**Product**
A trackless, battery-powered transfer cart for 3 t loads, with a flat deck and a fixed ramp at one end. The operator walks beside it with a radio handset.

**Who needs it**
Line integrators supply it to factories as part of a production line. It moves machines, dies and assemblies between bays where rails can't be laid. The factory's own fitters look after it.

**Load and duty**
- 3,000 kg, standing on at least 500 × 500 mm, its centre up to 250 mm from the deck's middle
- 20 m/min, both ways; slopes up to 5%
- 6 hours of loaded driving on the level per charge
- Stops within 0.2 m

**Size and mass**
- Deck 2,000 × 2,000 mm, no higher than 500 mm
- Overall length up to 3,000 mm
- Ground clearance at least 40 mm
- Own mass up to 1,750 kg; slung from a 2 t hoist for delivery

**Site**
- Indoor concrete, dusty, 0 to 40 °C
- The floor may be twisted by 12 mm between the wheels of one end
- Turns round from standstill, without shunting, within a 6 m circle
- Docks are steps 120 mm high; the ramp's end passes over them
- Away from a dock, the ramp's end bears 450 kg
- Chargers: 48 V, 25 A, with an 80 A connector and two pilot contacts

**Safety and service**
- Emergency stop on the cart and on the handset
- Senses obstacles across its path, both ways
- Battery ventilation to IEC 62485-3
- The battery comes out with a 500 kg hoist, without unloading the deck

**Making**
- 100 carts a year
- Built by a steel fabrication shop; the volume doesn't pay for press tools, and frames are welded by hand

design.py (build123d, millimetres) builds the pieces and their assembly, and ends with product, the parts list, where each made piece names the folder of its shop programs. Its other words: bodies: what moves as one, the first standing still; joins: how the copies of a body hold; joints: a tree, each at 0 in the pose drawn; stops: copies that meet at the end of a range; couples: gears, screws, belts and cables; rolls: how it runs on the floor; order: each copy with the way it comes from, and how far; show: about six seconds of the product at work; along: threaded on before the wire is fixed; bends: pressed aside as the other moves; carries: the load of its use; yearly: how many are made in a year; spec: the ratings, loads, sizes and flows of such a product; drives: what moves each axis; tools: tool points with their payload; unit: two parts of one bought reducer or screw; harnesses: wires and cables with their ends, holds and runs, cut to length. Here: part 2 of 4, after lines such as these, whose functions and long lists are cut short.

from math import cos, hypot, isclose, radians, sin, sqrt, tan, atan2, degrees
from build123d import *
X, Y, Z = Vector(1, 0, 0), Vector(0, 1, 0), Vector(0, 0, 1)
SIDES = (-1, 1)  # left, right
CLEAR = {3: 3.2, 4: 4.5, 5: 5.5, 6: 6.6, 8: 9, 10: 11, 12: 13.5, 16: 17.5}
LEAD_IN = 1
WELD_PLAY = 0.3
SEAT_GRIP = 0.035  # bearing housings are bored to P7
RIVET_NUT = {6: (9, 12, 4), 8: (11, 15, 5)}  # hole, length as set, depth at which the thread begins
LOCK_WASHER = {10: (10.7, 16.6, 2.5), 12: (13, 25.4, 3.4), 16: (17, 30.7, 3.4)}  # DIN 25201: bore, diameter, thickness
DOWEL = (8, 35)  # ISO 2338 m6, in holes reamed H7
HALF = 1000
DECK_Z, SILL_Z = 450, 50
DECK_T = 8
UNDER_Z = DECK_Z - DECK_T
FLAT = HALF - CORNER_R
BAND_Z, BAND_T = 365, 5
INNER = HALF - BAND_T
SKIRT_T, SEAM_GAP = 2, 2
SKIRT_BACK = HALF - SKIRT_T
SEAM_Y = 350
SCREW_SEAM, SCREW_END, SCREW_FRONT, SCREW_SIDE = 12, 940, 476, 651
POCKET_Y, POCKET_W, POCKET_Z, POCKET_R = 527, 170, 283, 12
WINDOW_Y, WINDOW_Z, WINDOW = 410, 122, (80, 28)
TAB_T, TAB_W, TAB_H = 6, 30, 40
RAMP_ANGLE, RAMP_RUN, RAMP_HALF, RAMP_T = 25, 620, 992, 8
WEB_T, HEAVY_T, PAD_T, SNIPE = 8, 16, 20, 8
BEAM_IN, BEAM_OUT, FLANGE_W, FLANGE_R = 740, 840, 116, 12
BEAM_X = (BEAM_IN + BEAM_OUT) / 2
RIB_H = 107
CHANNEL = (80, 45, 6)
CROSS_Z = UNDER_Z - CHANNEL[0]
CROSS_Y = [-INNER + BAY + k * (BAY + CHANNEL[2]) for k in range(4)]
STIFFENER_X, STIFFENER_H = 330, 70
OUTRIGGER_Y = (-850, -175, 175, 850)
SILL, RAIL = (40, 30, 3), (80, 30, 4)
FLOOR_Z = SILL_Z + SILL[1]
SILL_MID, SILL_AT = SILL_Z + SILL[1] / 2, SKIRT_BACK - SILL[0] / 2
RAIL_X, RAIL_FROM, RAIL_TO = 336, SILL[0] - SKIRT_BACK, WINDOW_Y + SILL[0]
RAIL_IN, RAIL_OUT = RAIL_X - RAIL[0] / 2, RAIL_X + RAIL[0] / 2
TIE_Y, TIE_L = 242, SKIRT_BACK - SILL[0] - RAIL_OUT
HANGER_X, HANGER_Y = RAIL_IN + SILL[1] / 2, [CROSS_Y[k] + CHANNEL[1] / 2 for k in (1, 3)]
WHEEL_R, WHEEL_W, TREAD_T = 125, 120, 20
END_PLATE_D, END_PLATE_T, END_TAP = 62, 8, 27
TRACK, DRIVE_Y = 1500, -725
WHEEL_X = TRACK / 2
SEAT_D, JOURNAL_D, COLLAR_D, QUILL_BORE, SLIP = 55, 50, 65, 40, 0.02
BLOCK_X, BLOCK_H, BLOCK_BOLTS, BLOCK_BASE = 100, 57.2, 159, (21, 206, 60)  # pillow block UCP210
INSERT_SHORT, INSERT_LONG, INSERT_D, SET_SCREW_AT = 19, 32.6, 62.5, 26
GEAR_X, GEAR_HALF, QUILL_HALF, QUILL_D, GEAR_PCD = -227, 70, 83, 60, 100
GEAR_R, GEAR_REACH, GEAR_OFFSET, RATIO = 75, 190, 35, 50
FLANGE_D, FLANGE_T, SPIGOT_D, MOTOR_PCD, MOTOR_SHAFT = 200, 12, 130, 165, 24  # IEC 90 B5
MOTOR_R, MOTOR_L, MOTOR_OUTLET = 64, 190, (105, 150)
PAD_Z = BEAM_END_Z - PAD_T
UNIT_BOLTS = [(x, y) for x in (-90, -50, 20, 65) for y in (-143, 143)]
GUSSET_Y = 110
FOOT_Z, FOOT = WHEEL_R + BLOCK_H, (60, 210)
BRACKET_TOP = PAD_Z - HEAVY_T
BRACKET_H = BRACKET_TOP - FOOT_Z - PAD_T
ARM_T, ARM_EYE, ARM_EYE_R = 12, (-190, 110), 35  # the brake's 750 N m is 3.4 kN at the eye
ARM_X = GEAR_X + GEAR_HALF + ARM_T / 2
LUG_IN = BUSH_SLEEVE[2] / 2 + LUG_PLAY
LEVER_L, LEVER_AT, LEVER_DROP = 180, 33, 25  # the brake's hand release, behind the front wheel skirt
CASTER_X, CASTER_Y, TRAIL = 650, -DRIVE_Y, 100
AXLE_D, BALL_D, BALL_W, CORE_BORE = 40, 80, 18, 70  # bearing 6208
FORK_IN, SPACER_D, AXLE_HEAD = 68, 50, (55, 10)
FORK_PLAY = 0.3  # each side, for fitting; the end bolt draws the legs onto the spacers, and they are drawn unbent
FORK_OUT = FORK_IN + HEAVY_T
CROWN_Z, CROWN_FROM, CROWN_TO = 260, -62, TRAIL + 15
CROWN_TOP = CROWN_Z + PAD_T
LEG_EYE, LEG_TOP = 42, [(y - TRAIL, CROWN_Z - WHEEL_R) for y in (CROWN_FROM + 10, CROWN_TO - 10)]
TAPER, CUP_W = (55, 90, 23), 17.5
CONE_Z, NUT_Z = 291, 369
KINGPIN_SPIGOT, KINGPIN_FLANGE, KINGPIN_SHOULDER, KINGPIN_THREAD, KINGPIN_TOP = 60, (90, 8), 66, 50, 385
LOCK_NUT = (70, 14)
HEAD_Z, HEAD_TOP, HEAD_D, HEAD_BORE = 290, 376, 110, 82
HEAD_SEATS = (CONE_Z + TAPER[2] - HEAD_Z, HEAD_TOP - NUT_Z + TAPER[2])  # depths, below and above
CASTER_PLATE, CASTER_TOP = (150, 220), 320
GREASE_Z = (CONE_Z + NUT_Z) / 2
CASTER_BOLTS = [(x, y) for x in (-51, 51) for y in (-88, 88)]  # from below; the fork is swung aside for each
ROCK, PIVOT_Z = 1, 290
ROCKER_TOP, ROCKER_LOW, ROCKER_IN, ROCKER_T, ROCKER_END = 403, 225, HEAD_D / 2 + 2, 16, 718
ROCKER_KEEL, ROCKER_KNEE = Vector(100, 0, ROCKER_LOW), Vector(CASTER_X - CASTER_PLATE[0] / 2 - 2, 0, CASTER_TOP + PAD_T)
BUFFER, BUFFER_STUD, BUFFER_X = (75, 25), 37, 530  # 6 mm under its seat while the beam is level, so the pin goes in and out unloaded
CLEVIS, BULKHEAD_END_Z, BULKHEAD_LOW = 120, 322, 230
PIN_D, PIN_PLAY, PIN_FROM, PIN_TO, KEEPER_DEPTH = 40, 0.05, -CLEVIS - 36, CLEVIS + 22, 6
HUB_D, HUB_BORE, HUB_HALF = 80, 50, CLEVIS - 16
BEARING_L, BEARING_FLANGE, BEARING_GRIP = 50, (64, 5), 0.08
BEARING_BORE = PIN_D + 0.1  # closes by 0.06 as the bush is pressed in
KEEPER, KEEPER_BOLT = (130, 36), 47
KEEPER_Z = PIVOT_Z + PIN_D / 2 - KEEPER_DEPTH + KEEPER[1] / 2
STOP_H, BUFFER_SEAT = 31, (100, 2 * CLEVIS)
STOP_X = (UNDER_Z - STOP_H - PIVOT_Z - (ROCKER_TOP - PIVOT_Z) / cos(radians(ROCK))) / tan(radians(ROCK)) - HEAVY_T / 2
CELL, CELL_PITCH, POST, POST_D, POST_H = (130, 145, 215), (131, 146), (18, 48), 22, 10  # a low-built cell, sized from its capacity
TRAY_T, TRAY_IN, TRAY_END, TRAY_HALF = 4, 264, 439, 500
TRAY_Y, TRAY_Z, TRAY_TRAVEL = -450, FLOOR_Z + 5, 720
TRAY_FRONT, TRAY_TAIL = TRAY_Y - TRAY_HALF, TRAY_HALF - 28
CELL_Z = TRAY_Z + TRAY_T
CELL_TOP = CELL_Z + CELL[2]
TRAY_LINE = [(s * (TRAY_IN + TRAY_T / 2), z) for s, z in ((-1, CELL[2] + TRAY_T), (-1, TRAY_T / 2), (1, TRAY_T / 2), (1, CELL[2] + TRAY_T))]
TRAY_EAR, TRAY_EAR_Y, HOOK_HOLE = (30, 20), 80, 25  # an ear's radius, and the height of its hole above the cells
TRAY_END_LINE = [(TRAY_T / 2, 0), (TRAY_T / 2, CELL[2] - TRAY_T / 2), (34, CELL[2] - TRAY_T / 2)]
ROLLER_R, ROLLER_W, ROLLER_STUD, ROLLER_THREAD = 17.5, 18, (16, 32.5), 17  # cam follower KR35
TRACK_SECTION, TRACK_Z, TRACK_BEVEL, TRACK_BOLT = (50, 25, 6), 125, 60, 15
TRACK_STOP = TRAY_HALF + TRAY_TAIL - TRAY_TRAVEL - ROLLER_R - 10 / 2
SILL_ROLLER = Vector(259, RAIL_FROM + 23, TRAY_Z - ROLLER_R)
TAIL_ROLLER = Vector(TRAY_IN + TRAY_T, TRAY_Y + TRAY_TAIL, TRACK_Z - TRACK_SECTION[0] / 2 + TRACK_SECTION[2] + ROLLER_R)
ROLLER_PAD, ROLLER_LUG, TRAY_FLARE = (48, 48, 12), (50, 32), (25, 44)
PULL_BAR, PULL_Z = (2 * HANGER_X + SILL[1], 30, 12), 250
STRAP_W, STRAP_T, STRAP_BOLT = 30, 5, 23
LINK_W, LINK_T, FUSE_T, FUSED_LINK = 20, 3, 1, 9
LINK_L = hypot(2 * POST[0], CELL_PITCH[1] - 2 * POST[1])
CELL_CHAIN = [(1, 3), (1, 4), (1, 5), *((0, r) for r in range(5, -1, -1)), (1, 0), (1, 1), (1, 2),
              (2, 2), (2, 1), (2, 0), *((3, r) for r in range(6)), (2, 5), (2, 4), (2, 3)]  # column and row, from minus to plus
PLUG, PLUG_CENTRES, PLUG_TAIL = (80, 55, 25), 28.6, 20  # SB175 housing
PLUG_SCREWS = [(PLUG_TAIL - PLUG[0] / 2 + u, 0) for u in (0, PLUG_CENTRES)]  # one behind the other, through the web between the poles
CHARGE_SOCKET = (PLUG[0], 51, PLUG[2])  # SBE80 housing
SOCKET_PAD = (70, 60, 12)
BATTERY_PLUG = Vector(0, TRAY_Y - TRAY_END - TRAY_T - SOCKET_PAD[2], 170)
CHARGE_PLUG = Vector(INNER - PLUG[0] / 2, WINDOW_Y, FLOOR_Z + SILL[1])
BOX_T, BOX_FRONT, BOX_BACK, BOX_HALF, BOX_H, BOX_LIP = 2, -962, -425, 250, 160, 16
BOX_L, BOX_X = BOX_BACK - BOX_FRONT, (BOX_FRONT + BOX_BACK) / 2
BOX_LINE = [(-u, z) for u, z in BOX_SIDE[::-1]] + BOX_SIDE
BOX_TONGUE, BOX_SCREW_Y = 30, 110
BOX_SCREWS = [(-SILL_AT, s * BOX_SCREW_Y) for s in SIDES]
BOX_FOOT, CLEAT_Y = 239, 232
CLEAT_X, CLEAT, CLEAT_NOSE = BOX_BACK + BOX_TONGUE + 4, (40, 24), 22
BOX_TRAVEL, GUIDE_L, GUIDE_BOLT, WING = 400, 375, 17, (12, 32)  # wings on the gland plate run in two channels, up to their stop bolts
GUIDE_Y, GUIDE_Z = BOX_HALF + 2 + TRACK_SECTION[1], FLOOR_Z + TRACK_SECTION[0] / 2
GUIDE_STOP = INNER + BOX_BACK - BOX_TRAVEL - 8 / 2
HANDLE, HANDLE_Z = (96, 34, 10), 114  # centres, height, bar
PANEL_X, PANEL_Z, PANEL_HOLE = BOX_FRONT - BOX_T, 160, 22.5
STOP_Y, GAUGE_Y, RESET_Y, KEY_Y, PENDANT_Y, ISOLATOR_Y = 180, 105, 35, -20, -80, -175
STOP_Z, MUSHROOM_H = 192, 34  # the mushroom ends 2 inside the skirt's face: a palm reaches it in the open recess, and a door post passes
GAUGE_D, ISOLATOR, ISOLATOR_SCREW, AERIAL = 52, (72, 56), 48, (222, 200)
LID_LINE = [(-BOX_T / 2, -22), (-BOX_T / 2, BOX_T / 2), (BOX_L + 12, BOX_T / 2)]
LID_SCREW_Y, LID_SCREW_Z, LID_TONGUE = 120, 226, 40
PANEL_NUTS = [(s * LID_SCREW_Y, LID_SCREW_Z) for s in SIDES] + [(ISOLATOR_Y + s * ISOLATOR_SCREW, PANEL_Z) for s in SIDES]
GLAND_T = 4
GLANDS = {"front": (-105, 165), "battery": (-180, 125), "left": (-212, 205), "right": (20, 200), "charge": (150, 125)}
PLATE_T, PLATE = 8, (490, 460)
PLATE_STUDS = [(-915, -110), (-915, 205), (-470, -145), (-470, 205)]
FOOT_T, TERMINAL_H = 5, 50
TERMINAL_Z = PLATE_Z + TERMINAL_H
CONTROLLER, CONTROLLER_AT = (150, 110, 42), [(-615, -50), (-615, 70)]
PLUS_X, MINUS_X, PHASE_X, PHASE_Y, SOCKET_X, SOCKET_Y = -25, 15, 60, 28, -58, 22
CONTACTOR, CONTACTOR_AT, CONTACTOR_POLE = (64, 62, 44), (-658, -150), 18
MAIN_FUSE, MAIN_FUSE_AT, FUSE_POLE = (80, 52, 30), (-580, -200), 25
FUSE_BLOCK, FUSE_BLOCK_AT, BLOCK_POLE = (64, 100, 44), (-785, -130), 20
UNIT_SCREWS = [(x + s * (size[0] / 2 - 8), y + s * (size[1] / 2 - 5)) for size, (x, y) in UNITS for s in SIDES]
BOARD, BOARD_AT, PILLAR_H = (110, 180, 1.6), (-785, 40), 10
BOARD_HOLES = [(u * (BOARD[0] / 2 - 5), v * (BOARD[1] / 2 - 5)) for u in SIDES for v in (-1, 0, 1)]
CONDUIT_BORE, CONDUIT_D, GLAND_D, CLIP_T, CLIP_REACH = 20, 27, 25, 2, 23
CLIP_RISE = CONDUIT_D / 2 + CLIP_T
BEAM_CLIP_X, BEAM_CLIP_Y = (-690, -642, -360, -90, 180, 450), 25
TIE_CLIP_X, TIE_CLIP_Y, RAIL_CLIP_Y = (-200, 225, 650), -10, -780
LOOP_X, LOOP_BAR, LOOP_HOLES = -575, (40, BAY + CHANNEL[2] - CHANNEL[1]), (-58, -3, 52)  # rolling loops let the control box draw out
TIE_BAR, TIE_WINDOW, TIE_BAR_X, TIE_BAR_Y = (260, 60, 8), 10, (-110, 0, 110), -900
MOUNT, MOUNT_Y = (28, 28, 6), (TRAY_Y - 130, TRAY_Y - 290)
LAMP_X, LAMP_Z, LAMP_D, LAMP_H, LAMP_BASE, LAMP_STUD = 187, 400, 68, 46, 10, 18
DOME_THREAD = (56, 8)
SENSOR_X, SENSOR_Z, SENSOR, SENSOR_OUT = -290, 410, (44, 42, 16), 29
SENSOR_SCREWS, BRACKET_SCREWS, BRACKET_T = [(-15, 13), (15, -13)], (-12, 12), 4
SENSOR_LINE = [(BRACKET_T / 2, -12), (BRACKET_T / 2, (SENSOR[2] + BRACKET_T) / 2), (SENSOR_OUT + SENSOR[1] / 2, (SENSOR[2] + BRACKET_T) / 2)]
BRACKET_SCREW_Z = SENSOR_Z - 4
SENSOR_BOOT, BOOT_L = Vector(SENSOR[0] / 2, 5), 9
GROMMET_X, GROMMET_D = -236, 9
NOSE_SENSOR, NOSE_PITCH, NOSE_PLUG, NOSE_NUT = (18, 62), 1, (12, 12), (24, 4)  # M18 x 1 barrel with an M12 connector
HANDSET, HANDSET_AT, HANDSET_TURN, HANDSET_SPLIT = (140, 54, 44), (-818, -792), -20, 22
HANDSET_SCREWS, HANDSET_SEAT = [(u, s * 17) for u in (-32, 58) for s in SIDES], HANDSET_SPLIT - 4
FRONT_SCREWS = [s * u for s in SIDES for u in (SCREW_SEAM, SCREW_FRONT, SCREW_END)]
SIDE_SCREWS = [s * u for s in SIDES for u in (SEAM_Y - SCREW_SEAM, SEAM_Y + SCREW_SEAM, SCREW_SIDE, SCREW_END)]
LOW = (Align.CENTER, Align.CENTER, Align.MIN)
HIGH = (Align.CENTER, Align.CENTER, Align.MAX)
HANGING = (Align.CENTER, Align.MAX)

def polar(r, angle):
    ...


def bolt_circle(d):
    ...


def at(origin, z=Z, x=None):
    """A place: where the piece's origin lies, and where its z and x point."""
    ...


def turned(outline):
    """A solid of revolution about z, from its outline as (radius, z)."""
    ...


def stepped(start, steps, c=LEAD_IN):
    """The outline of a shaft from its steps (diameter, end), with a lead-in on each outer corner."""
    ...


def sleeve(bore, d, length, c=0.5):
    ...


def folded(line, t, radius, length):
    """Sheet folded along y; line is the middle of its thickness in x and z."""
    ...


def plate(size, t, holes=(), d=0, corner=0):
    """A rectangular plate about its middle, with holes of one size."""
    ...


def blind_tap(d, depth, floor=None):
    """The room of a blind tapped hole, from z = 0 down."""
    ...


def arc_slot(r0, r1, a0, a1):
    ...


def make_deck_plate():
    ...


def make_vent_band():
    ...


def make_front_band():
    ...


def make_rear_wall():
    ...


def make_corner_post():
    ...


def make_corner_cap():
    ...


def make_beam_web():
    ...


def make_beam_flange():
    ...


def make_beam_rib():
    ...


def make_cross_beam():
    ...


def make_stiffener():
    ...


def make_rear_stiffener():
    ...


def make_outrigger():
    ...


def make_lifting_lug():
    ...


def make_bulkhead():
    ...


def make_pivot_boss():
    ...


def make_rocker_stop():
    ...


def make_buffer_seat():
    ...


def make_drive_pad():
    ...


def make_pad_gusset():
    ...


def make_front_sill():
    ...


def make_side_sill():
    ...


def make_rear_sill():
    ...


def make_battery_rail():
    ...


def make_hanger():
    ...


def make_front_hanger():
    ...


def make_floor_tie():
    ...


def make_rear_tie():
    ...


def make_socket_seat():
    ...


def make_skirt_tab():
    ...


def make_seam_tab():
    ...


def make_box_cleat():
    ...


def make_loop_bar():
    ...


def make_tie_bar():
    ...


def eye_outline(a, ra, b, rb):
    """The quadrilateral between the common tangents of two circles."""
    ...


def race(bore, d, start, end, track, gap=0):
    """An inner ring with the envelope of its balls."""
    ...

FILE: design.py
def make_motor_fan():
    with BuildPart() as p:
        with BuildSketch():
            Circle(18)
            with PolarLocations(38, 7):
                Rectangle(44, 2)
            Circle(10, mode=Mode.SUBTRACT)
        extrude(amount=16)
    return p.part


def make_motor_cowl():
    with BuildPart() as p:
        add(turned([(MOTOR_R, -15), (MOTOR_R + 5, -15), (MOTOR_R + 5, 72), (MOTOR_R - 3, 80), (0, 80), (0, 78.5),
                    (MOTOR_R - 3.5, 78.5), (MOTOR_R + 3.5, 71.5), (MOTOR_R + 3.5, -5), (MOTOR_R, -5)]))
        with BuildSketch(Plane.XY.offset(80)):
            with PolarLocations(38, 14):
                SlotOverall(34, 6)
        extrude(amount=-2, mode=Mode.SUBTRACT)
        for k in range(4):  # air outlets onto the fins
            extrude(Pos(0, 0, -15) * arc_slot(MOTOR_R - 1, MOTOR_R + 3.5, 90 * k + 10, 90 * k + 80), 10, dir=Z, mode=Mode.SUBTRACT)
        with BuildSketch(Plane((0, 0, LEVER_AT + 6), Z, X)):  # way for the hand release
            SlotOverall(26, 11)
        extrude(amount=LEVER_L, mode=Mode.SUBTRACT)
    return p.part


# ======== Casters

def make_fork_crown():
    with BuildPart() as p:
        with BuildSketch():
            with Locations((0, CROWN_TO)):
                RectangleRounded(2 * (FORK_OUT + 10), CROWN_TO - CROWN_FROM, 15, align=HANGING)
            Circle((KINGPIN_SPIGOT + WELD_PLAY) / 2, mode=Mode.SUBTRACT)
        extrude(amount=PAD_T / 2, both=True)
    return p.part


def make_fork_leg():
    (front, back), eye = LEG_TOP, LEG_EYE
    with BuildPart() as p:
        with BuildSketch():
            Polygon(eye_outline((0, 0), eye, back, 0)[0], back, front, eye_outline((0, 0), eye, front, 0)[3], align=None)
            Circle(eye)
            Circle(AXLE_D / 2, mode=Mode.SUBTRACT)
        extrude(amount=HEAVY_T / 2, both=True)
    return p.part


KINGPIN_FROM = 6 - PAD_T
KINGPIN_STEPS = [(d, z - CROWN_TOP) for d, z in (
    (KINGPIN_SPIGOT, CROWN_TOP), (KINGPIN_FLANGE[0], CROWN_TOP + KINGPIN_FLANGE[1]), (KINGPIN_SHOULDER, CONE_Z),
    (TAPER[0] - SLIP, NUT_Z - 4), (KINGPIN_THREAD, KINGPIN_TOP))]
GREASE_WAY = GREASE_Z - CROWN_TOP - KINGPIN_FROM + 2
KINGPIN_RELIEF = (KINGPIN_THREAD - 2.4, 3)


def make_kingpin():
    with BuildPart() as p:
        add(turned(stepped(KINGPIN_FROM, KINGPIN_STEPS)))
        with BuildSketch(Plane.XY.offset(KINGPIN_STEPS[-2][1])):
            Circle(KINGPIN_THREAD)
            Circle(KINGPIN_RELIEF[0] / 2, mode=Mode.SUBTRACT)
        extrude(amount=KINGPIN_RELIEF[1], mode=Mode.SUBTRACT)
        with Locations(at((0, 0, KINGPIN_FROM), -Z)):  # grease way, from a nipple under the crown to the room between the bearings
            add(blind_tap(8, 10, GREASE_WAY), mode=Mode.SUBTRACT)
        with Locations(at((TAPER[0] / 2, 0, GREASE_Z - CROWN_TOP), X)):
            Hole(4 / 2, TAPER[0] / 2)
    return p.part


def make_caster_head():
    length, seat, c = HEAD_TOP - HEAD_Z, (TAPER[1] - SEAT_GRIP) / 2, LEAD_IN
    low, high, a, b = HEAD_SEATS[0], length - HEAD_SEATS[1], HEAD_BORE / 2, HEAD_D / 2
    return turned([(seat + c, 0), (b - c, 0), (b, c), (b, length - c), (b - c, length), (seat + c, length), (seat, length - c),
                   (seat, high), (a, high), (a, low), (seat, low), (seat, c)])


def make_caster_plate():
    with BuildPart() as p:
        add(plate(CASTER_PLATE, HEAVY_T, CASTER_BOLTS, CLEAR[16], corner=5))
        Hole((HEAD_D + WELD_PLAY) / 2)
    return p.part


AXLE_FROM = -FORK_OUT - AXLE_HEAD[1]
AXLE_STEPS = [(AXLE_HEAD[0], -FORK_OUT), (AXLE_D - SLIP, FORK_OUT - 2)]
INNER_SPACER, OUTER_SPACER = (AXLE_D + 0.2, SPACER_D, WHEEL_W - 2 * BALL_W), (AXLE_D + 0.2, SPACER_D, FORK_IN - FORK_PLAY - WHEEL_W / 2)


def make_caster_axle():
    with BuildPart() as p:
        add(turned(stepped(AXLE_FROM, AXLE_STEPS)))
        with Locations((0, 0, AXLE_STEPS[-1][1])):
            add(blind_tap(12, END_TAP), mode=Mode.SUBTRACT)
    return p.part


def make_inner_spacer():
    return sleeve(*INNER_SPACER)


def make_outer_spacer():
    return sleeve(*OUTER_SPACER)


def make_wheel_bearing_inner():
    return race(AXLE_D, 56, -BALL_W / 2, BALL_W / 2, 12)


def make_wheel_bearing_outer():
    with BuildPart() as p:
        add(sleeve(AXLE_D, BALL_D, BALL_W, 1))
        add(race(0, 56, -BALL_W, BALL_W, 12, 0.04).moved(Pos(0, 0, BALL_W / 2)), mode=Mode.SUBTRACT)
    return p.part


def make_taper_cup():
    r, top = TAPER[1] / 2, TAPER[2]
    return turned([(42.5, top - CUP_W), (r, top - CUP_W), (r, top - 1.5), (r - 1.5, top), (38, top)])


def make_taper_cone():
    r, top = TAPER[0] / 2, TAPER[2]
    return turned([(r + 1.5, 0), (36, 0), (42.48, top - CUP_W), (37.98, top), (r, top), (r, 1.5)])


def make_hub_cap():
    r = TAPER[1] / 2
    return turned([(r - 1, -8), (r - 0.5, -8), (r, -7), (r, 0), (r + 2, 0), (r + 2, 2), (r - 1, 3), (r - 5, 14), (0, 14), (0, 13), (r - 5.8, 13), (r - 2, 2.5), (r - 1, 1)])


def make_dust_seal():
    r, h, squeeze = KINGPIN_FLANGE[0] / 2, HEAD_Z - CROWN_TOP, 0.7
    return turned([(r - squeeze, 0), (r + 6, 0), (r + 6, 5), (r + 3, 6), (r + 7, h - 0.1), (r + 6, h + squeeze), (r - squeeze, 6)])


def make_lock_nut():
    with BuildPart() as p:
        add(sleeve(KINGPIN_THREAD, *LOCK_NUT))
        with PolarLocations(LOCK_NUT[0] / 2, 6):
            Box(6, 6, LOCK_NUT[1], align=LOW, mode=Mode.SUBTRACT)
    return p.part


def make_grease_nipple():
    with BuildPart() as p:
        add(turned([(0, -6), (4, -6), (4, 4), (2.2, 6), (2.2, 8), (3.2, 10), (2.2, 12), (0, 12)]))
        with BuildSketch():
            RegularPolygon(5, 6, major_radius=False)
        extrude(amount=4)
    return p.part


# ======== Rocker

def make_rocker_side():
    half = [(x, z - PIVOT_Z) for x, z in ((ROCKER_KEEL.X, ROCKER_KEEL.Z), (ROCKER_KNEE.X, ROCKER_KNEE.Z),
                                          (ROCKER_END, ROCKER_KNEE.Z), (ROCKER_END, ROCKER_TOP - WEB_T))]
    with BuildPart() as p:
        with BuildSketch():
            Polygon(*half, *[(-x, z) for x, z in half[::-1]], align=None)
            Circle((HUB_D + WELD_PLAY) / 2, mode=Mode.SUBTRACT)
        extrude(amount=ROCKER_T / 2, both=True)
    return p.part


def make_rocker_top():
    with BuildPart() as p:  # open over the kingpins, and tapped for the buffers
        add(plate((2 * ROCKER_END, 2 * ROCKER_IN + ROCKER_T), WEB_T, [(s * CASTER_X, 0) for s in SIDES], TAPER[1] + 10))
        with Locations(*[(s * BUFFER_X, 0) for s in SIDES]):
            Hole(12 / 2)
    return p.part


def make_rocker_buffer():
    return turned(stepped(-BUFFER_STUD, [(12, 0), BUFFER]))


def make_rocker_belly():  # it butts on the keel and on the caster's pad, so the tension flange runs unbroken
    return plate(((ROCKER_KNEE - ROCKER_KEEL).length, 2 * ROCKER_IN + ROCKER_T), WEB_T)


def make_rocker_keel():
    return plate((2 * ROCKER_KEEL.X, 2 * ROCKER_IN + ROCKER_T), WEB_T, [(0, 0)], 32)  # with a hole for the grease gun


def make_rocker_pad():
    with BuildPart() as p:
        add(plate(CASTER_PLATE, PAD_T, CASTER_BOLTS, 16, corner=5))
        Hole((HEAD_D + 1) / 2)
    return p.part


def make_rocker_hub():
    with BuildPart() as p:
        add(sleeve(HUB_BORE, HUB_D, 2 * HUB_HALF, LEAD_IN))
        with Locations(at((HUB_D / 2, 0, HUB_HALF), X)):
            Hole(8 / 2, HUB_D / 2)
    return p.part


BUSH_STEPS = [(BEARING_FLANGE[0], 0), (HUB_BORE + BEARING_GRIP, BEARING_L)]


def make_rocker_bush():
    with BuildPart() as p:
        add(turned(stepped(-BEARING_FLANGE[1], BUSH_STEPS, 0.5)))
        Hole(BEARING_BORE / 2)
        chamfer(p.edges(Select.LAST).filter_by(GeomType.CIRCLE), 0.5)
    return p.part


KEEPER_SLOT = (-CLEVIS - HEAVY_T - WEB_T / 2, WEB_T + 0.4)  # middle and width


def make_rocker_pin():
    with BuildPart() as p:
        add(turned(stepped(PIN_FROM, [(PIN_D - PIN_PLAY, PIN_TO)])))
        with Locations((PIN_D / 2, 0, KEEPER_SLOT[0])):
            Box(2 * KEEPER_DEPTH, PIN_D, KEEPER_SLOT[1], mode=Mode.SUBTRACT)
        with Locations(at((0, 0, PIN_FROM), -Z)):  # for a puller
            add(blind_tap(12, END_TAP), mode=Mode.SUBTRACT)
    return p.part


def make_keeper_plate():
    return plate(KEEPER, WEB_T, [(s * KEEPER_BOLT, 0) for s in SIDES], CLEAR[10], corner=4)


# ======== Battery

def make_battery_tray():
    r, rise = TRAY_EAR
    with BuildPart() as p:
        add(folded(TRAY_LINE, TRAY_T, TRAY_T, 2 * TRAY_HALF))
        with BuildSketch(*[Plane.YZ.offset(s * (TRAY_IN + TRAY_T / 2)) for s in SIDES]):  # lifting ears
            with Locations(*[(e * TRAY_EAR_Y, CELL_TOP - TRAY_Z + rise) for e in SIDES]):
                Circle(r)
                Rectangle(2 * r, rise, align=HANGING)
                Circle(HOOK_HOLE / 2, mode=Mode.SUBTRACT)
        extrude(amount=TRAY_T / 2, both=True)
        with Locations(at((0, TRAY_TAIL, TAIL_ROLLER.Z - TRAY_Z), X)):
            Hole((ROLLER_STUD[0] + 1) / 2)
        with Locations(*[at((0, s * TRAY_TAIL, CELL[2] - 40), X) for s in SIDES]):  # corner holes, to pull and lash it by
            Hole(HOOK_HOLE / 2)
    return p.part


def make_roller_pad():
    return plate(ROLLER_PAD[:2], ROLLER_PAD[2], [(0, 0)], ROLLER_STUD[0], corner=4)


def make_pull_bar():
    return plate(PULL_BAR[:2], PULL_BAR[2], [(s * HANGER_X, 0) for s in SIDES], CLEAR[8], corner=6)


def make_tray_roller():
    d, length = ROLLER_STUD
    with BuildPart() as p:  # stud and outer ring as one
        add(turned(stepped(-length, [(d, 0), (27, 0.8), (2 * ROLLER_R, 0.8 + ROLLER_W)], 0.6)))
        with BuildSketch(Plane.XY.offset(0.8 + ROLLER_W)):
            RegularPolygon(8 / 2, 6, major_radius=False)
        extrude(amount=-6, mode=Mode.SUBTRACT)
    return p.part


def make_tray_end():
    with BuildPart() as p:
        add(folded(TRAY_END_LINE, TRAY_T, TRAY_T, 2 * TRAY_IN))
        chamfer(p.edges().filter_by(Axis.X).group_by(Axis.Z)[0], TRAY_T)
        with Locations(*[(STRAP_BOLT, s * CELL_PITCH[0], CELL[2]) for s in SIDES]):
            Hole(CLEAR[8] / 2, TRAY_T)
    return p.part


def make_socket_pad():
    return plate(SOCKET_PAD[:2], SOCKET_PAD[2], PLUG_SCREWS, 6, corner=4)


def make_cell_strap():
    reach = TRAY_END + STRAP_BOLT
    return plate((STRAP_W, 2 * reach + 28), STRAP_T, [(0, s * reach) for s in SIDES], CLEAR[8], corner=4)


def make_cell():
    posts = [(s * POST[0], s * POST[1], CELL[2] + POST_H) for s in SIDES]
    with BuildPart() as p:
        Box(*CELL, align=LOW)
        chamfer(p.edges().group_by(Axis.Z)[0] + p.edges().filter_by(Axis.Z), 3)
        with Locations((0, 0, CELL[2])):  # valve cap
            Cylinder(18, 12, align=LOW)
        with Locations(*posts):
            Cylinder(POST_D / 2, POST_H, align=HIGH)
            Hole(8 / 2, 19)
    return p.part


def copper_bar(holes, d):
    with BuildPart() as p:
        with BuildSketch():
            with Locations((holes[-1] / 2, 0)):
                SlotOverall(holes[-1] + LINK_W + 4, LINK_W)
            with Locations(*[(u, 0) for u in holes]):
                Circle(CLEAR[d] / 2, mode=Mode.SUBTRACT)
        extrude(amount=LINK_T)
    return p.part


def connector(centres, eye_t):
    """Two copper eyes and their lead, moulded over; a cup round each eye closes on the post and on the screw's head."""
    eyes, skirt_h, top = [(0, 0), (centres, 0)], 4, 7
    with BuildPart() as p:
        Box(centres, 18, top, align=(Align.MIN, Align.CENTER, Align.MIN))
        with Locations(*[(*eye, top) for eye in eyes]):
            Cylinder(POST_D / 2 + 3, top + skirt_h, align=HIGH)
            CounterBoreHole(CLEAR[8] / 2, POST_D / 2 + 0.2, top - eye_t)
        with Locations(*eyes):
            Cylinder(POST_D / 2 + 0.2, skirt_h, align=HIGH, mode=Mode.SUBTRACT)
    return p.part


def make_cell_link():
    return connector(LINK_L, LINK_T)


def make_row_link():
    return connector(CELL_PITCH[0], LINK_T)


def make_battery_fuse():
    with BuildPart() as p:
        add(connector(LINK_L, FUSE_T))
        with Locations((LINK_L / 2, 0, FUSE_T)):
            Box(32, 24, 14)
    return p.part


def make_post_bolt():
    with BuildPart() as p:
        add(turned(stepped(-16, [(8, 0), (POST_D, 4)], 0.5)))
        with BuildSketch():
            RegularPolygon(17 / 2, 6, major_radius=False)
        extrude(amount=9)
    return p.part


def socket_housing(size, poles, pocket):
    with BuildPart() as p:
        Box(*size, align=LOW)
        fillet(p.edges().filter_by(Axis.X), 3)
        with Locations(*PLUG_SCREWS):
            Hole(CLEAR[6] / 2)
        with Locations(*[(size[0] / 2, s * poles / 2, size[2] / 2) for s in SIDES]):
            Box(44, pocket, 19, mode=Mode.SUBTRACT)
    return p.part


def make_power_socket():
    return socket_housing(PLUG, 25, 16)


def make_charge_socket():
    length, _, height = CHARGE_SOCKET
    with BuildPart() as p:
        add(socket_housing(CHARGE_SOCKET, 31, 13))
        with Locations(*[at((length / 2, s * 6, height / 2), X) for s in SIDES]):  # pilot contacts, each side of the web
            Hole(3 / 2, 16)
    return p.part


# ======== Control box

def make_box_body():
    with BuildPart() as p:
        add(folded(BOX_LINE, BOX_T, BOX_T, BOX_L))
        with BuildSketch():  # the floor runs on as a foot at each end
            RectangleRounded(2 * BOX_FOOT, BOX_L + 2 * BOX_TONGUE, 5)
        extrude(amount=BOX_T)
        for spots, d in ((BOX_SCREWS, CLEAR[6]), (PLATE_STUDS, 6)):
            with Locations(*[(y, BOX_X - x) for x, y in spots]):
                Hole(d / 2, BOX_T)
    return p.part


def make_control_panel():
    with BuildPart() as p:
        with BuildSketch():
            RectangleRounded(2 * BOX_HALF, BOX_H - 2 * BOX_T, 2)
            with Locations((STOP_Y, STOP_Z - PANEL_Z), *[(y, 0) for y in (RESET_Y, KEY_Y, PENDANT_Y)]):
                Circle(PANEL_HOLE / 2, mode=Mode.SUBTRACT)
            with Locations((GAUGE_Y, 0)):
                Circle((GAUGE_D + 0.5) / 2, mode=Mode.SUBTRACT)
            with Locations((ISOLATOR_Y, 0)):
                RectangleRounded(ISOLATOR[0] + 2, ISOLATOR[1] + 2, 1, mode=Mode.SUBTRACT)
            with Locations(*[(y, z - PANEL_Z) for y, z in (*PANEL_NUTS, AERIAL)]):
                Circle(6.4 / 2, mode=Mode.SUBTRACT)
            with Locations(*[(s * HANDLE[0] / 2, HANDLE_Z - PANEL_Z) for s in SIDES]):
                Circle(CLEAR[5] / 2, mode=Mode.SUBTRACT)
        extrude(amount=BOX_T / 2, both=True)
    return p.part


def make_gland_plate():
    with BuildPart() as p:
        with BuildSketch():
            with Locations((0, BOX_H + 9)):
                RectangleRounded(2 * BOX_HALF, BOX_H + 9 - BOX_T, 2, align=HANGING)
            with Locations((0, GUIDE_Z - FLOOR_Z)):
                RectangleRounded(2 * (BOX_HALF + WING[0]), WING[1], 2)
            with Locations(*[(y, z - FLOOR_Z) for y, z in GLANDS.values()]):
                Circle((GLAND_D + 0.5) / 2, mode=Mode.SUBTRACT)
            with Locations(*[(s * LID_SCREW_Y, BOX_H + BOX_T + 0.3) for s in SIDES]):
                Rectangle(LID_TONGUE + 1, GLAND_T, align=HANGING, mode=Mode.SUBTRACT)
        extrude(amount=GLAND_T / 2, both=True)
    return p.part


def make_box_lid():
    with BuildPart() as p:
        add(folded(LID_LINE, BOX_T, BOX_T, 2 * BOX_HALF))
        with BuildSketch(Plane((BOX_L + 1, 0, 0))):  # two tongues enter the gland plate
            Rectangle(20, 2 * BOX_HALF, align=(Align.MIN, Align.CENTER))
            with Locations(*[(0, s * LID_SCREW_Y) for s in SIDES]):
                Rectangle(40, LID_TONGUE, mode=Mode.SUBTRACT)
        extrude(amount=BOX_T, mode=Mode.SUBTRACT)
        with Locations(*[at((0, s * LID_SCREW_Y, LID_SCREW_Z - FLOOR_Z - BOX_H), X) for s in SIDES]):
            Hole(CLEAR[5] / 2, BOX_T)
    return p.part


def make_back_plate():
    pillars = [(BOARD_AT[0] + u, BOARD_AT[1] + v) for u, v in BOARD_HOLES]
    with BuildPart() as p:
        add(plate(PLATE, PLATE_T, corner=6))
        for spots, d in ((PLATE_STUDS, CLEAR[6]), (UNIT_SCREWS, 4), (pillars, 3)):
            with Locations(*[(x - BOX_X, y) for x, y in spots]):
                Hole(d / 2)
    return p.part


def make_control_board():
    with BuildPart() as p:
        Box(*BOARD, align=LOW)
        with Locations(*BOARD_HOLES):
            Hole(CLEAR[3] / 2)
    return p.part


def make_plus_bar():
    return copper_bar((0, *(y - CONTACTOR_AT[1] for _, y in CONTROLLER_AT)), 6)


def make_minus_bar():
    return copper_bar((0, CONTROLLER_AT[1][1] - CONTROLLER_AT[0][1]), 6)


CONTROLLER_POLES = [(PLUS_X, 0), (MINUS_X, 0), *((PHASE_X, k * PHASE_Y) for k in (-1, 0, 1))]
CONTACTOR_POLES = [(s * CONTACTOR_POLE, 0) for s in SIDES]
FUSE_POLES = [(s * FUSE_POLE, 0) for s in SIDES]
BLOCK_POLES = [(u * BLOCK_POLE, v * BLOCK_POLE) for v in SIDES for u in SIDES]
ISOLATOR_POLES = [(s * 25, TERMINAL_Z - PANEL_Z, -68) for s in SIDES]
TERMINAL_TAP = 14


def switchgear(size, poles=()):
    """A housing on a foot with two screw holes, and tapped M6 terminals on top."""
    length, width, height = size
    with BuildPart() as p:
        Box(length, width, FOOT_T, align=LOW)
        Box(length, width - 22, height, align=LOW)
        fillet(p.edges().filter_by(Axis.X).group_by(Axis.Z)[-1], 3)
        with Locations(*[(s * (length / 2 - 8), s * (width / 2 - 5)) for s in SIDES]):
            Hole(CLEAR[4] / 2)
        for x, y in poles:
            with Locations((x, y, TERMINAL_H)):
                Cylinder(8, TERMINAL_H - height, align=HIGH)
                Hole(6 / 2, TERMINAL_TAP)
    return p.part


def make_motor_controller():
    with BuildPart() as p:
        add(switchgear(CONTROLLER, CONTROLLER_POLES))
        with Locations(*[(SOCKET_X, s * SOCKET_Y, TERMINAL_H) for s in SIDES]):  # command and Hall sockets
            Box(12, 20, TERMINAL_H - CONTROLLER[2], align=HIGH)
    return p.part


def make_isolator():
    with BuildPart() as p:
        with BuildSketch():
            RectangleRounded(2 * ISOLATOR_SCREW + 16, ISOLATOR[1] + 12, 8)
            with Locations(*[(s * ISOLATOR_SCREW, 0) for s in SIDES]):
                Circle(CLEAR[5] / 2, mode=Mode.SUBTRACT)
        extrude(amount=4)
        Cylinder(26, 12, align=LOW)
        with BuildSketch():  # handle
            SlotOverall(56, 14, rotation=90)
        extrude(amount=30)
        Box(*ISOLATOR, 50, align=HIGH)
        with Locations((0, -ISOLATOR[1] / 2, 0)):  # terminal shelf
            Box(ISOLATOR[0], TERMINAL_Z - PANEL_Z + ISOLATOR[1] / 2, 78, align=(Align.CENTER, Align.MIN, Align.MAX))
        with Locations(*[at(pole, Y) for pole in ISOLATOR_POLES]):
            Hole(6 / 2, TERMINAL_TAP)
    return p.part


PANEL_DEPTH = 42


def panel_device(head, d=22):
    """A round head in front of the panel, on a threaded barrel that passes through it."""
    return turned([(0, -PANEL_DEPTH), (d / 2 - 1, -PANEL_DEPTH), (d / 2 - 1, -14), (d / 2, -14), (d / 2, 0), *head, (0, head[-1][1])])


def make_stop_button():
    return panel_device([(15, 0), (15, 10), (11, 10), (11, MUSHROOM_H - 17), (20, MUSHROOM_H - 15), (20, MUSHROOM_H - 6), (16, MUSHROOM_H - 2), (8, MUSHROOM_H)])


def make_box_handle():
    centres, height, d = HANDLE
    with BuildPart() as p:
        with BuildLine(Plane.XZ):
            FilletPolyline(*[(s * centres / 2, z) for s, z in ((-1, 0), (-1, height - d / 2), (1, height - d / 2), (1, 0))], radius=d)
        with BuildSketch(Plane((-centres / 2, 0, 0))):
            Circle(d / 2)
        sweep()
        with Locations(*[(s * centres / 2, 0) for s in SIDES]):
            Hole(5 / 2, 12)
    return p.part


def make_reset_button():
    return panel_device([(14.5, 0), (14.5, 9), (11.5, 10), (11.5, 13)])


def make_key_switch():
    with BuildPart() as p:
        add(panel_device([(14.5, 0), (14.5, 8), (11, 11)]))
        Box(2.5, 18, 30, align=LOW)
    return p.part


def make_pendant_socket():
    return panel_device([(14, 0), (14, 3), (12, 3), (12, 18), (10, 20)])


def make_charge_gauge():
    return panel_device([(29, 0), (29, 4), (27, 6), (24, 6), (24, 4)], GAUGE_D)


def make_aerial():
    return turned([(0, -12), (3, -12), (3, 0), (6, 0), (6, 8), (4, 30), (0, 30)])

def make_conduit_gland():
    r, collar = GLAND_D / 2, CONDUIT_D / 2 + 2.5
    with BuildPart() as p:
        add(turned([(0, -10), (r, -10), (r, 0), (collar, 0), (collar, 24), (0, 24)]))
        with BuildSketch():
            RegularPolygon(collar + 0.5, 6, major_radius=False)
        extrude(amount=6)
        Hole(CONDUIT_BORE / 2)
        with Locations((0, 0, 24)):
            Hole(CONDUIT_D / 2, 20)
    return p.part


def make_conduit_clip():
    with BuildPart() as p:
        with BuildSketch(Plane.XZ):
            with Locations((-8, 0)):
                Rectangle(CLIP_REACH + 8, CLIP_T, align=Align.MIN)
            with Locations((CLIP_REACH, CLIP_RISE)):
                Circle(CLIP_RISE - 0.2)
                Circle(CONDUIT_D / 2 + 0.1, mode=Mode.SUBTRACT)
        extrude(amount=7.5, both=True)
        Hole(CLEAR[6] / 2)
    return p.part


def make_tie_mount():
    with BuildPart() as p:
        Box(*MOUNT[:2], 2, align=LOW)
        Box(9, 14, MOUNT[2], align=LOW)
        with Locations((0, 0, 2)):
            Box(9, 8, 2.5, align=LOW, mode=Mode.SUBTRACT)
    return p.part


def make_board_pillar():
    with BuildPart() as p:
        with BuildSketch():
            RegularPolygon(5.5 / 2, 6, major_radius=False)
        extrude(amount=PILLAR_H)
        Cylinder(3 / 2, 6, align=HIGH)
        with Locations((0, 0, PILLAR_H)):
            Hole(3 / 2, 7)
    return p.part


# ======== Lamp, sensor and handset

def make_lamp_base():
    r, top = DOME_THREAD[0] / 2, LAMP_BASE + DOME_THREAD[1]
    return turned([(0, -LAMP_STUD), (8, -LAMP_STUD), (8, 0), (LAMP_D / 2, 0), (LAMP_D / 2, LAMP_BASE - 2), (LAMP_D / 2 - 2, LAMP_BASE),
                   (r, LAMP_BASE), (r, top), (12, top), (12, LAMP_H - 12), (0, LAMP_H - 12)])


def make_lamp_dome():
    with BuildPart() as p:
        Cone(LAMP_D / 2 - 2, LAMP_D / 2 - 6, LAMP_H - LAMP_BASE, align=LOW)
        fillet(p.edges().sort_by(Axis.Z)[-1], 16)
        r, deep = DOME_THREAD[0] / 2, LAMP_H - LAMP_BASE - 3
        add(turned([(0, 0), (r, 0), (r, DOME_THREAD[1] + 3), (r - 3, deep - 10), (r - 13, deep), (0, deep)]), mode=Mode.SUBTRACT)
    return p.part


def make_sensor_bracket():
    with BuildPart() as p:
        add(folded(SENSOR_LINE, BRACKET_T, BRACKET_T, SENSOR[0]))
        with Locations(*[(SENSOR_OUT - v, u, SENSOR[2] / 2) for u, v in SENSOR_SCREWS],
                       *[at((0, u, BRACKET_SCREW_Z - SENSOR_Z), X) for u in BRACKET_SCREWS]):
            Hole(CLEAR[4] / 2, BRACKET_T)
    return p.part


def make_obstacle_sensor():
    with BuildPart() as p:
        add(plate(SENSOR[:2], SENSOR[2], SENSOR_SCREWS, CLEAR[4], corner=2))
        with Locations(*[at((s * 9, -SENSOR[1] / 2, 0), -Y) for s in SIDES]):  # emitter and receiver lenses
            Hole(11 / 2, 1)
        with Locations(at(SENSOR_BOOT, X)):  # strain relief of the lead
            Cone(4.5, 3.5, BOOT_L, align=LOW)
    return p.part


def make_ramp_sensor():
    d, length = NOSE_SENSOR
    with BuildPart() as p:
        add(turned(stepped(-length - NOSE_PLUG[1], [(NOSE_PLUG[0], -length), (d, 0)], 0.5)))
        Hole(14 / 2, 1)  # lens
    return p.part


def make_grommet():
    r = GROMMET_D / 2
    return turned([(2, 2), (r + 2, 2), (r + 2, 0), (r, 0), (r, -BAND_T), (r + 1, -BAND_T), (r, -BAND_T - 2), (2, -BAND_T - 2)])


def make_handset_case():
    length, width, height = HANDSET
    with BuildPart() as p:
        Box(length, width, HANDSET_SPLIT, align=LOW)
        with Locations((-length / 2, 0, 0)):  # battery cap
            Box(26, width, height + 2, align=(Align.MIN, Align.CENTER, Align.MIN))
        fillet(p.edges().filter_by(Axis.X).group_by(Axis.Z)[0] + p.edges().filter_by(Axis.X).group_by(Axis.Z)[-1], 6)
        with Locations(at((length / 2, 12, 12), X)):  # start key
            Cylinder(5, 36, align=LOW)
            with Locations((0, 0, 36)):
                Sphere(7)
        with Locations(at((8 - length / 2, -width / 2 - 14, 26), X)):  # wrist loop
            Torus(20, 5)
        with Locations((12 - length / 2, 12, height)):  # strap buckle
            Box(18, 20, 12, align=LOW)
        with Locations(*[at((u, v, 0), -Z) for u, v in HANDSET_SCREWS]):
            CounterBoreHole(CLEAR[4] / 2, 8 / 2, HANDSET_SEAT, HANDSET_SPLIT)
    return p.part


def make_handset_keypad():
    length, width, height = HANDSET
    top = height - HANDSET_SPLIT
    with BuildPart() as p:
        with Locations((13, 0, 0)):
            Box(length - 26, width, top, align=LOW)
        fillet(p.edges().group_by(Axis.Z)[-1], 5)
        with Locations((-2, 0, top)):
            with GridLocations(24, 22, 3, 2):
                Cylinder(7, 3, align=LOW)
        with Locations(*[(length / 2 - 18, s * 11, top) for s in SIDES]):  # stop and start
            Cylinder(9, 6, align=LOW)
        with Locations(*HANDSET_SCREWS):
            Hole(4 / 2, 12)
    return p.part


# ======== Standard fasteners

HEX = {4: (7, 2.8, 3.2), 6: (10, 4, 5.2), 8: (13, 5.3, 6.8), 10: (16, 6.4, 8.4), 12: (18, 7.5, 10.8), 16: (24, 10, 14.8)}  # flats, head, nut
BUTTON = {3: (5.7, 1.65, 2), 4: (7.6, 2.2, 2.5), 5: (9.5, 2.75, 3), 6: (10.5, 3.3, 4)}  # head diameter, height, key
CAP = {4: (7, 3), 6: (10, 5), 10: (16, 8)}  # head diameter, key


def make_bolt(d, length):
    flats, head, _ = HEX[d]
    with BuildPart() as p:
        with BuildSketch():
            RegularPolygon(flats / 2, 6, major_radius=False)
        extrude(amount=head)
        Cylinder(d / 2, length, align=HIGH)
    return p.part


def socket_screw(d, length, head, key):
    with BuildPart() as p:
        add(turned([(0, -length), (d / 2 - 0.4, -length), (d / 2, 0.4 - length), (d / 2, 0), *head]))
        with BuildSketch(Plane.XY.offset(head[-1][1])):
            RegularPolygon(key / 2, 6, major_radius=False)
        extrude(amount=-key / 2, mode=Mode.SUBTRACT)
    return p.part


def make_button_screw(d, length):
    head, h, key = BUTTON[d]
    return socket_screw(d, length, [(head / 2, 0), (head / 2, 0.15 * h), (0.41 * head, 0.62 * h), (0.25 * head, h), (0, h)], key)


def make_cap_screw(d, length):
    head, key = CAP[d]
    return socket_screw(d, length, [(head / 2, 0), (head / 2, d), (0, d)], key)


def make_nut(d, flats, height):
    with BuildPart() as p:
        with BuildSketch():
            RegularPolygon(flats / 2, 6, major_radius=False)
            Circle(d / 2, mode=Mode.SUBTRACT)
        extrude(amount=height)
    return p.part


def make_nylon_nut(d, height):
    flats, _, hexagon = HEX[d]
    with BuildPart() as p:
        add(make_nut(d, flats, hexagon))
        add(turned([(d / 2, hexagon), (0.47 * flats, hexagon), (0.4 * flats, height), (d / 2, height)]))
    return p.part


def make_washer(bore, d, t):
    return turned([(bore / 2, 0), (d / 2, 0), (d / 2, t), (bore / 2, t)])


def make_lock_washer(d):
    return make_washer(*LOCK_WASHER[d])


def make_rivet_nut(d):  # without its flush head and the bulge behind the wall
    hole, length, plain = RIVET_NUT[d]
    r = hole / 2
    return turned([(r - 0.8, 0), (r, 0), (r, -length), (d / 2, -length), (d / 2, -plain), (r - 0.8, -plain)])


def make_clinch_nut():
    return turned([(2.5, -0.9), (3.2, -0.9), (3.2, 0), (4.35, 0), (4.35, 2), (2.5, 2)])


def make_clinch_stud():
    return turned([(0, 0), (3, 0), (3, 20), (0, 20)])


def make_dowel():
    return turned(stepped(0, [DOWEL], 0.8))


# ======== Places

def lengthwise(x, y, z, s=1):
    """An upright plate whose x runs along the cart."""
    return at((x, y, z), X * s, Y * s)


def crosswise(x, y, z, s=1):
    """An upright plate whose x runs across the cart."""
    return at((x, y, z), -Y * s, X * s)


def level(s, x, y, z):
    """A level plate, turned over on the left side."""
    return at((s * x, y, z), Z * s, X * s)


def on_shaft(s, u, way=1, y=0, z=0):
    """On a drive axle, u outward from the middle of the wheel."""
    return at((s * (WHEEL_X + u), DRIVE_Y + y, WHEEL_R + z), X * (s * way), Z)


def motor_face(s):
    return Vector(s * (WHEEL_X + GEAR_X), DRIVE_Y + GEAR_REACH, WHEEL_R + GEAR_OFFSET)


def on_motor(s, u=0):
    return at(motor_face(s) + Y * u, Y, Z)


def on_brake(s):
    out, up = polar(1, -LEVER_DROP)
    return at(motor_face(s) + Y * MOTOR_L, Y, Vector(s * out, 0, up))


def on_kingpin(s, z, way=1):
    return at((s * CASTER_X, CASTER_Y, z), Z * way, X * s)


def on_axle(s, u):
    return at((s * (CASTER_X + u), CASTER_Y + TRAIL, WHEEL_R), X * s, Z)


def under_rocker(s):
    keel, knee = (Vector(s * p.X, CASTER_Y, p.Z) for p in (ROCKER_KEEL, ROCKER_KNEE))
    up = (knee - keel).cross(Y * s).normalized()
    return at((keel + knee) / 2 - up * (WEB_T / 2), up, knee - keel)


def on_panel(y, z=PANEL_Z, out=0):
    return at((PANEL_X - out, y, z), -X, -Y)


def behind_panel(y, z=PANEL_Z):
    return at((BOX_FRONT, y, z), X)


def cell_at(column, row):
    return Vector((column - 1.5) * CELL_PITCH[0], TRAY_Y + (row - 2.5) * CELL_PITCH[1], CELL_Z)


def post_at(cell, end):
    return cell_at(*cell) + Vector(end * POST[0], end * POST[1], CELL[2] + POST_H)


PLUS_END = (-1, 1, -1, 1)  # the end of its cells at which each column has plus
LINKS = [(post_at(a, PLUS_END[a[0]]), post_at(b, -PLUS_END[b[0]]), a[0] == b[0]) for a, b in zip(CELL_CHAIN, CELL_CHAIN[1:])]
FUSE_POSTS = LINKS.pop(FUSED_LINK)[:2]  # a fuse takes the place of one link
QUARTERS = [(-1, -1, -X), (-1, 1, Y), (1, -1, -Y), (1, 1, X)]
FRONT_TABS = [s * u for s in SIDES for u in (SCREW_FRONT, SCREW_END)]
SIDE_TABS = [s * u for s in SIDES for u in (SCREW_SIDE, SCREW_END)]
TAB_AT, TAB_Z, SKIRT_AT = SKIRT_BACK - TAB_T / 2, BAND_Z - TAB_H / 2, HALF - SKIRT_T / 2
BAY_Y = [y + CHANNEL[2] for y in CROSS_Y]
RIB_Y = (DRIVE_Y - GUSSET_Y, DRIVE_Y + GUSSET_Y, 0, POCKET_Y)
RAMP_UP = Vector(0, *polar(1, 90 - RAMP_ANGLE))
BRACKET_MID = BRACKET_TOP - BRACKET_H / 2
ON_DECK = at((*HANDSET_AT, DECK_Z), Z, Vector(*polar(1, HANDSET_TURN)))
LOOP_Y = [CROSS_Y[k] + CHANNEL[1] + LOOP_BAR[1] / 2 for k in (1, 2)]


def loop_clip(bar, hole):
    return at((LOOP_X, LOOP_Y[bar] + LOOP_HOLES[hole], CROSS_Z), -Z, Y)


def beam_clip(beam, hole, way):
    return at((BEAM_CLIP_X[hole], CROSS_Y[beam] + BEAM_CLIP_Y, CROSS_Z), -Z, way)


BEAM_CLIPS = {
    "left 1": loop_clip(0, 0),
    "battery 1": loop_clip(0, 1), "battery 2": beam_clip(1, 1, -X),
    "front 1": loop_clip(0, 2), "front 2": beam_clip(1, 0, -X), "front 3": beam_clip(0, 2, X),
    "right 1": loop_clip(1, 0), **{f"right {k}": beam_clip(2, k, -Y) for k in range(2, 6)},
    "charge 1": loop_clip(1, 1), "charge 2": beam_clip(3, 1, -X),
}
TIE_CLIPS = {f"charge {k + 3}": at((x, WINDOW_Y + TIE_CLIP_Y, FLOOR_Z + SILL[1]), Z, Y) for k, x in enumerate(TIE_CLIP_X)}
RAIL_CLIP = at((-RAIL_X, RAIL_CLIP_Y, FLOOR_Z), Z, -X)
CLIPS = BEAM_CLIPS | TIE_CLIPS | {"battery 3": RAIL_CLIP}
ON_BAND = at((SENSOR_X, -HALF, SENSOR_Z))
TAPER_PLACES = [on_kingpin(s, z, way) for s in SIDES for z, way in ((CONE_Z, 1), (NUT_Z, -1))]
ROLLER_PLACES = [at((s * spot.X, spot.Y, spot.Z), X * (s * way), Z) for spot, way in ((SILL_ROLLER, -1), (TAIL_ROLLER, 1)) for s in SIDES]


def raised(places, by):
    return [place * Pos(0, 0, by) for place in places]


def skirt_screws(z):
    return [at((u, -HALF, z), -Y) for u in FRONT_SCREWS] + [at((s * HALF, u, z), X * s) for s in SIDES for u in SIDE_SCREWS]


# The faces that screws and their washers bear on
UNIT_SEATS = [at((s * (WHEEL_X + x), DRIVE_Y + y, BRACKET_TOP), -Z) for s in SIDES for x, y in UNIT_BOLTS]
BLOCK_SEATS = [at((s * (WHEEL_X + e * BLOCK_X), DRIVE_Y + f * BLOCK_BOLTS / 2, FOOT_Z - BLOCK_BASE[0]), -Z) for s in SIDES for e in SIDES for f in SIDES]
END_SEATS = [p for s in SIDES for p in (on_shaft(s, BLOCK_X + INSERT_LONG), on_shaft(s, GEAR_X - QUILL_HALF, -1), on_axle(s, FORK_OUT))]
ARM_SEATS = [on_shaft(s, GEAR_X + GEAR_HALF + ARM_T, 1, y, z) for s in SIDES for y, z in bolt_circle(GEAR_PCD)]
BUSH_SEATS = {way: [on_shaft(s, ARM_X + way * (LUG_IN + HEAVY_T), way, *ARM_EYE) for s in SIDES] for way in SIDES}
MOTOR_SEATS = [at(motor_face(s) + (x, FLANGE_T, z), Y) for s in SIDES for x, z in bolt_circle(MOTOR_PCD)]
KEEPER_SEATS = [at((s * KEEPER_BOLT, CASTER_Y + KEEPER_SLOT[0] - WEB_T / 2, KEEPER_Z), -Y) for s in SIDES]
CASTER_SEATS = [on_kingpin(s, CASTER_TOP - HEAVY_T, -1) * Pos(x, y) for s in SIDES for x, y in CASTER_BOLTS]
STRAP_SEATS = [at((s * CELL_PITCH[0], TRAY_Y + e * (TRAY_END + STRAP_BOLT), CELL_TOP + STRAP_T)) for s in SIDES for e in SIDES]
TRAY_SEATS = [at((s * HANGER_X, TRAY_FRONT - PULL_BAR[2], PULL_Z), -Y) for s in SIDES]
TRACK_SEATS = [at((s * (RAIL_IN - TRACK_BOLT), TRAY_FRONT + TRACK_STOP, TRACK_Z + TRACK_SECTION[0] / 2), Z, Y) for s in SIDES]
GUIDE_SEATS = [at((GUIDE_STOP - INNER, e * (GUIDE_Y - GUIDE_BOLT), FLOOR_Z + TRACK_SECTION[0])) for e in SIDES]
SOCKET_SEATS = [p * Pos(*spot, PLUG[2]) for p in (at(BATTERY_PLUG, -Y, -X), at(CHARGE_PLUG)) for spot in PLUG_SCREWS]
BOX_SEATS = [at((x, y, FLOOR_Z + BOX_T)) for x, y in BOX_SCREWS]


def pole(unit, spot, bar=False):
    return Vector(unit[0] + spot[0], unit[1] + spot[1], TERMINAL_Z + LINK_T * bar)


TERMINALS = {
    **{f"{side} {name}": pole(unit, spot, name[0] == "B") for side, unit in zip(("left", "right"), CONTROLLER_AT)
       for name, spot in zip(("B+", "B-", "U", "V", "W"), CONTROLLER_POLES)},
    "contactor in": pole(CONTACTOR_AT, CONTACTOR_POLES[0]), "contactor out": pole(CONTACTOR_AT, CONTACTOR_POLES[1], True),
    **{f"fuse {name}": pole(MAIN_FUSE_AT, spot) for name, spot in zip(("out", "in"), FUSE_POLES)},
    **{f"block {name}": pole(FUSE_BLOCK_AT, spot) for name, spot in zip(("in", "out", "control", "charge"), BLOCK_POLES)},
    **{f"isolator {name}": (on_panel(ISOLATOR_Y) * Pos(spot)).position for name, spot in zip(("out", "in"), ISOLATOR_POLES)},
}
LUG_SEATS, BAR_SEATS = ([at(spot) for spot in TERMINALS.values() if isclose(spot.Z, z)] for z in (TERMINAL_Z, TERMINAL_Z + LINK_T))

if __name__ == "__main__":
    def placed(piece, places):
        return [place * piece for place in places]

    assembly = Compound(children=[
        at((0, 0, DECK_Z - DECK_T / 2)) * make_deck_plate(),  # Deck plate-1
        at((0, -HALF, DECK_Z), Z, -Y) * make_front_band(),  # Front band-1
        *placed(make_vent_band(), [at((s * HALF, 0, DECK_Z), Z, X * s) for s in SIDES]),  # Vent band
        at((0, HALF, DECK_Z), Z, Y) * make_rear_wall(),  # Rear wall-1
        *placed(make_corner_post(), [at((s * FLAT, e * FLAT, SILL_Z), Z, way) for s, e, way in QUARTERS]),  # Corner post
        *placed(make_corner_cap(), [at((s * FLAT, e * FLAT, z), Z, way) for z in (DECK_Z - DECK_T / 2, SILL_Z + DECK_T / 2) for s, e, way in QUARTERS]),  # Corner cap
        *placed(make_beam_web(), [lengthwise(s * x, 0, UNDER_Z) for x in (BEAM_IN + WEB_T / 2, BEAM_OUT - WEB_T / 2) for s in SIDES]),  # Beam web
        *placed(make_beam_flange(), [at((s * BEAM_X, 0, UNDER_Z), Z, Y) for s in SIDES]),  # Beam flange
        *placed(make_beam_rib(), [crosswise(s * BEAM_X, y, UNDER_Z - RIB_H / 2) for s in SIDES for y in RIB_Y]),  # Beam rib
        *placed(make_cross_beam(), [at((0, y, UNDER_Z - CHANNEL[0] / 2), Y) for y in CROSS_Y]),  # Cross beam
        *placed(make_stiffener(), [lengthwise(s * STIFFENER_X, y, UNDER_Z) for s in SIDES for y in (-INNER, *BAY_Y)]
                + [lengthwise(0, y, UNDER_Z) for y in BAY_Y]),  # Stiffener
        *placed(make_rear_stiffener(), [lengthwise(s * STIFFENER_X, CASTER_Y + CLEVIS + HEAVY_T, UNDER_Z) for s in SIDES]),  # Rear stiffener
        *placed(make_outrigger(), [crosswise(s * BEAM_OUT, y, UNDER_Z, s) for s in SIDES for y in OUTRIGGER_Y]),  # Outrigger
        *placed(make_lifting_lug(), [crosswise(s * BEAM_OUT, e * POCKET_Y, UNDER_Z, s) for s in SIDES for e in SIDES]),  # Lifting lug
        *placed(make_bulkhead(), [crosswise(0, CASTER_Y + e * (CLEVIS + HEAVY_T / 2), PIVOT_Z) for e in SIDES]),  # Bulkhead
        *placed(make_pivot_boss(), [at((0, CASTER_Y + e * (CLEVIS + HEAVY_T), PIVOT_Z), -Y * e) for e in SIDES]),  # Pivot boss
        *placed(make_rocker_stop(), [lengthwise(s * STOP_X, CASTER_Y, UNDER_Z - STOP_H / 2) for s in SIDES]),  # Rocker stop
        *placed(make_buffer_seat(), [at((s * BUFFER_X, CASTER_Y, UNDER_Z - WEB_T / 2)) for s in SIDES]),  # Buffer seat
        *placed(make_drive_pad(), [level(s, WHEEL_X, DRIVE_Y, PAD_Z + PAD_T / 2) for s in SIDES]),  # Drive pad
        *placed(make_pad_gusset(), [crosswise(s * BEAM_IN, DRIVE_Y + e * GUSSET_Y, UNDER_Z, -s) for s in SIDES for e in SIDES]),  # Pad gusset
        at((0, -SILL_AT, SILL_MID)) * make_front_sill(),  # Front sill-1
        *placed(make_side_sill(), [at((s * SILL_AT, 0, SILL_MID), Z, Y * s) for s in SIDES]),  # Side sill
        at((0, INNER - SILL[0] / 2, SILL_MID)) * make_rear_sill(),  # Rear sill-1
        *placed(make_battery_rail(), [at((s * RAIL_X, (RAIL_FROM + RAIL_TO) / 2, SILL_MID), Z, Y) for s in SIDES]),  # Battery rail
        *placed(make_hanger(), [at((s * HANGER_X, y, (CROSS_Z + FLOOR_Z) / 2), X * s, Z) for s in SIDES for y in HANGER_Y]),  # Hanger
        *placed(make_front_hanger(), [at((s * HANGER_X, TRAY_FRONT + SILL[0] / 2, (UNDER_Z + FLOOR_Z) / 2), -X, Z) for s in SIDES]),  # Front hanger
        *placed(make_floor_tie(), [at((s * (RAIL_OUT + TIE_L / 2), e * TIE_Y, SILL_MID), Z, X * s) for s in SIDES for e in SIDES]),  # Floor tie
        at((-PLUG[0] / 2, WINDOW_Y, FLOOR_Z + SILL[1] / 2)) * make_rear_tie(),  # Rear tie-1
        at(CHARGE_PLUG - Z * (RAIL[1] / 2)) * make_socket_seat(),  # Socket seat-1
        *placed(make_skirt_tab(), [crosswise(u, -TAB_AT, TAB_Z) for u in FRONT_TABS] + [lengthwise(s * TAB_AT, u, TAB_Z) for s in SIDES for u in SIDE_TABS]),  # Skirt tab
        *placed(make_seam_tab(), [lengthwise(s * TAB_AT, e * SEAM_Y, TAB_Z) for s in SIDES for e in SIDES] + [crosswise(0, -TAB_AT, TAB_Z)]),  # Seam tab
        crosswise(0, TIE_BAR_Y, UNDER_Z - TIE_BAR[1] / 2) * make_tie_bar(),  # Tie bar-1
        *placed(make_loop_bar(), [at((LOOP_X, y, CROSS_Z + CHANNEL[2] / 2)) for y in LOOP_Y]),  # Loop bar
        *placed(make_box_cleat(), [crosswise(CLEAT_X, e * CLEAT_Y, FLOOR_Z) for e in SIDES]),  # Box cleat
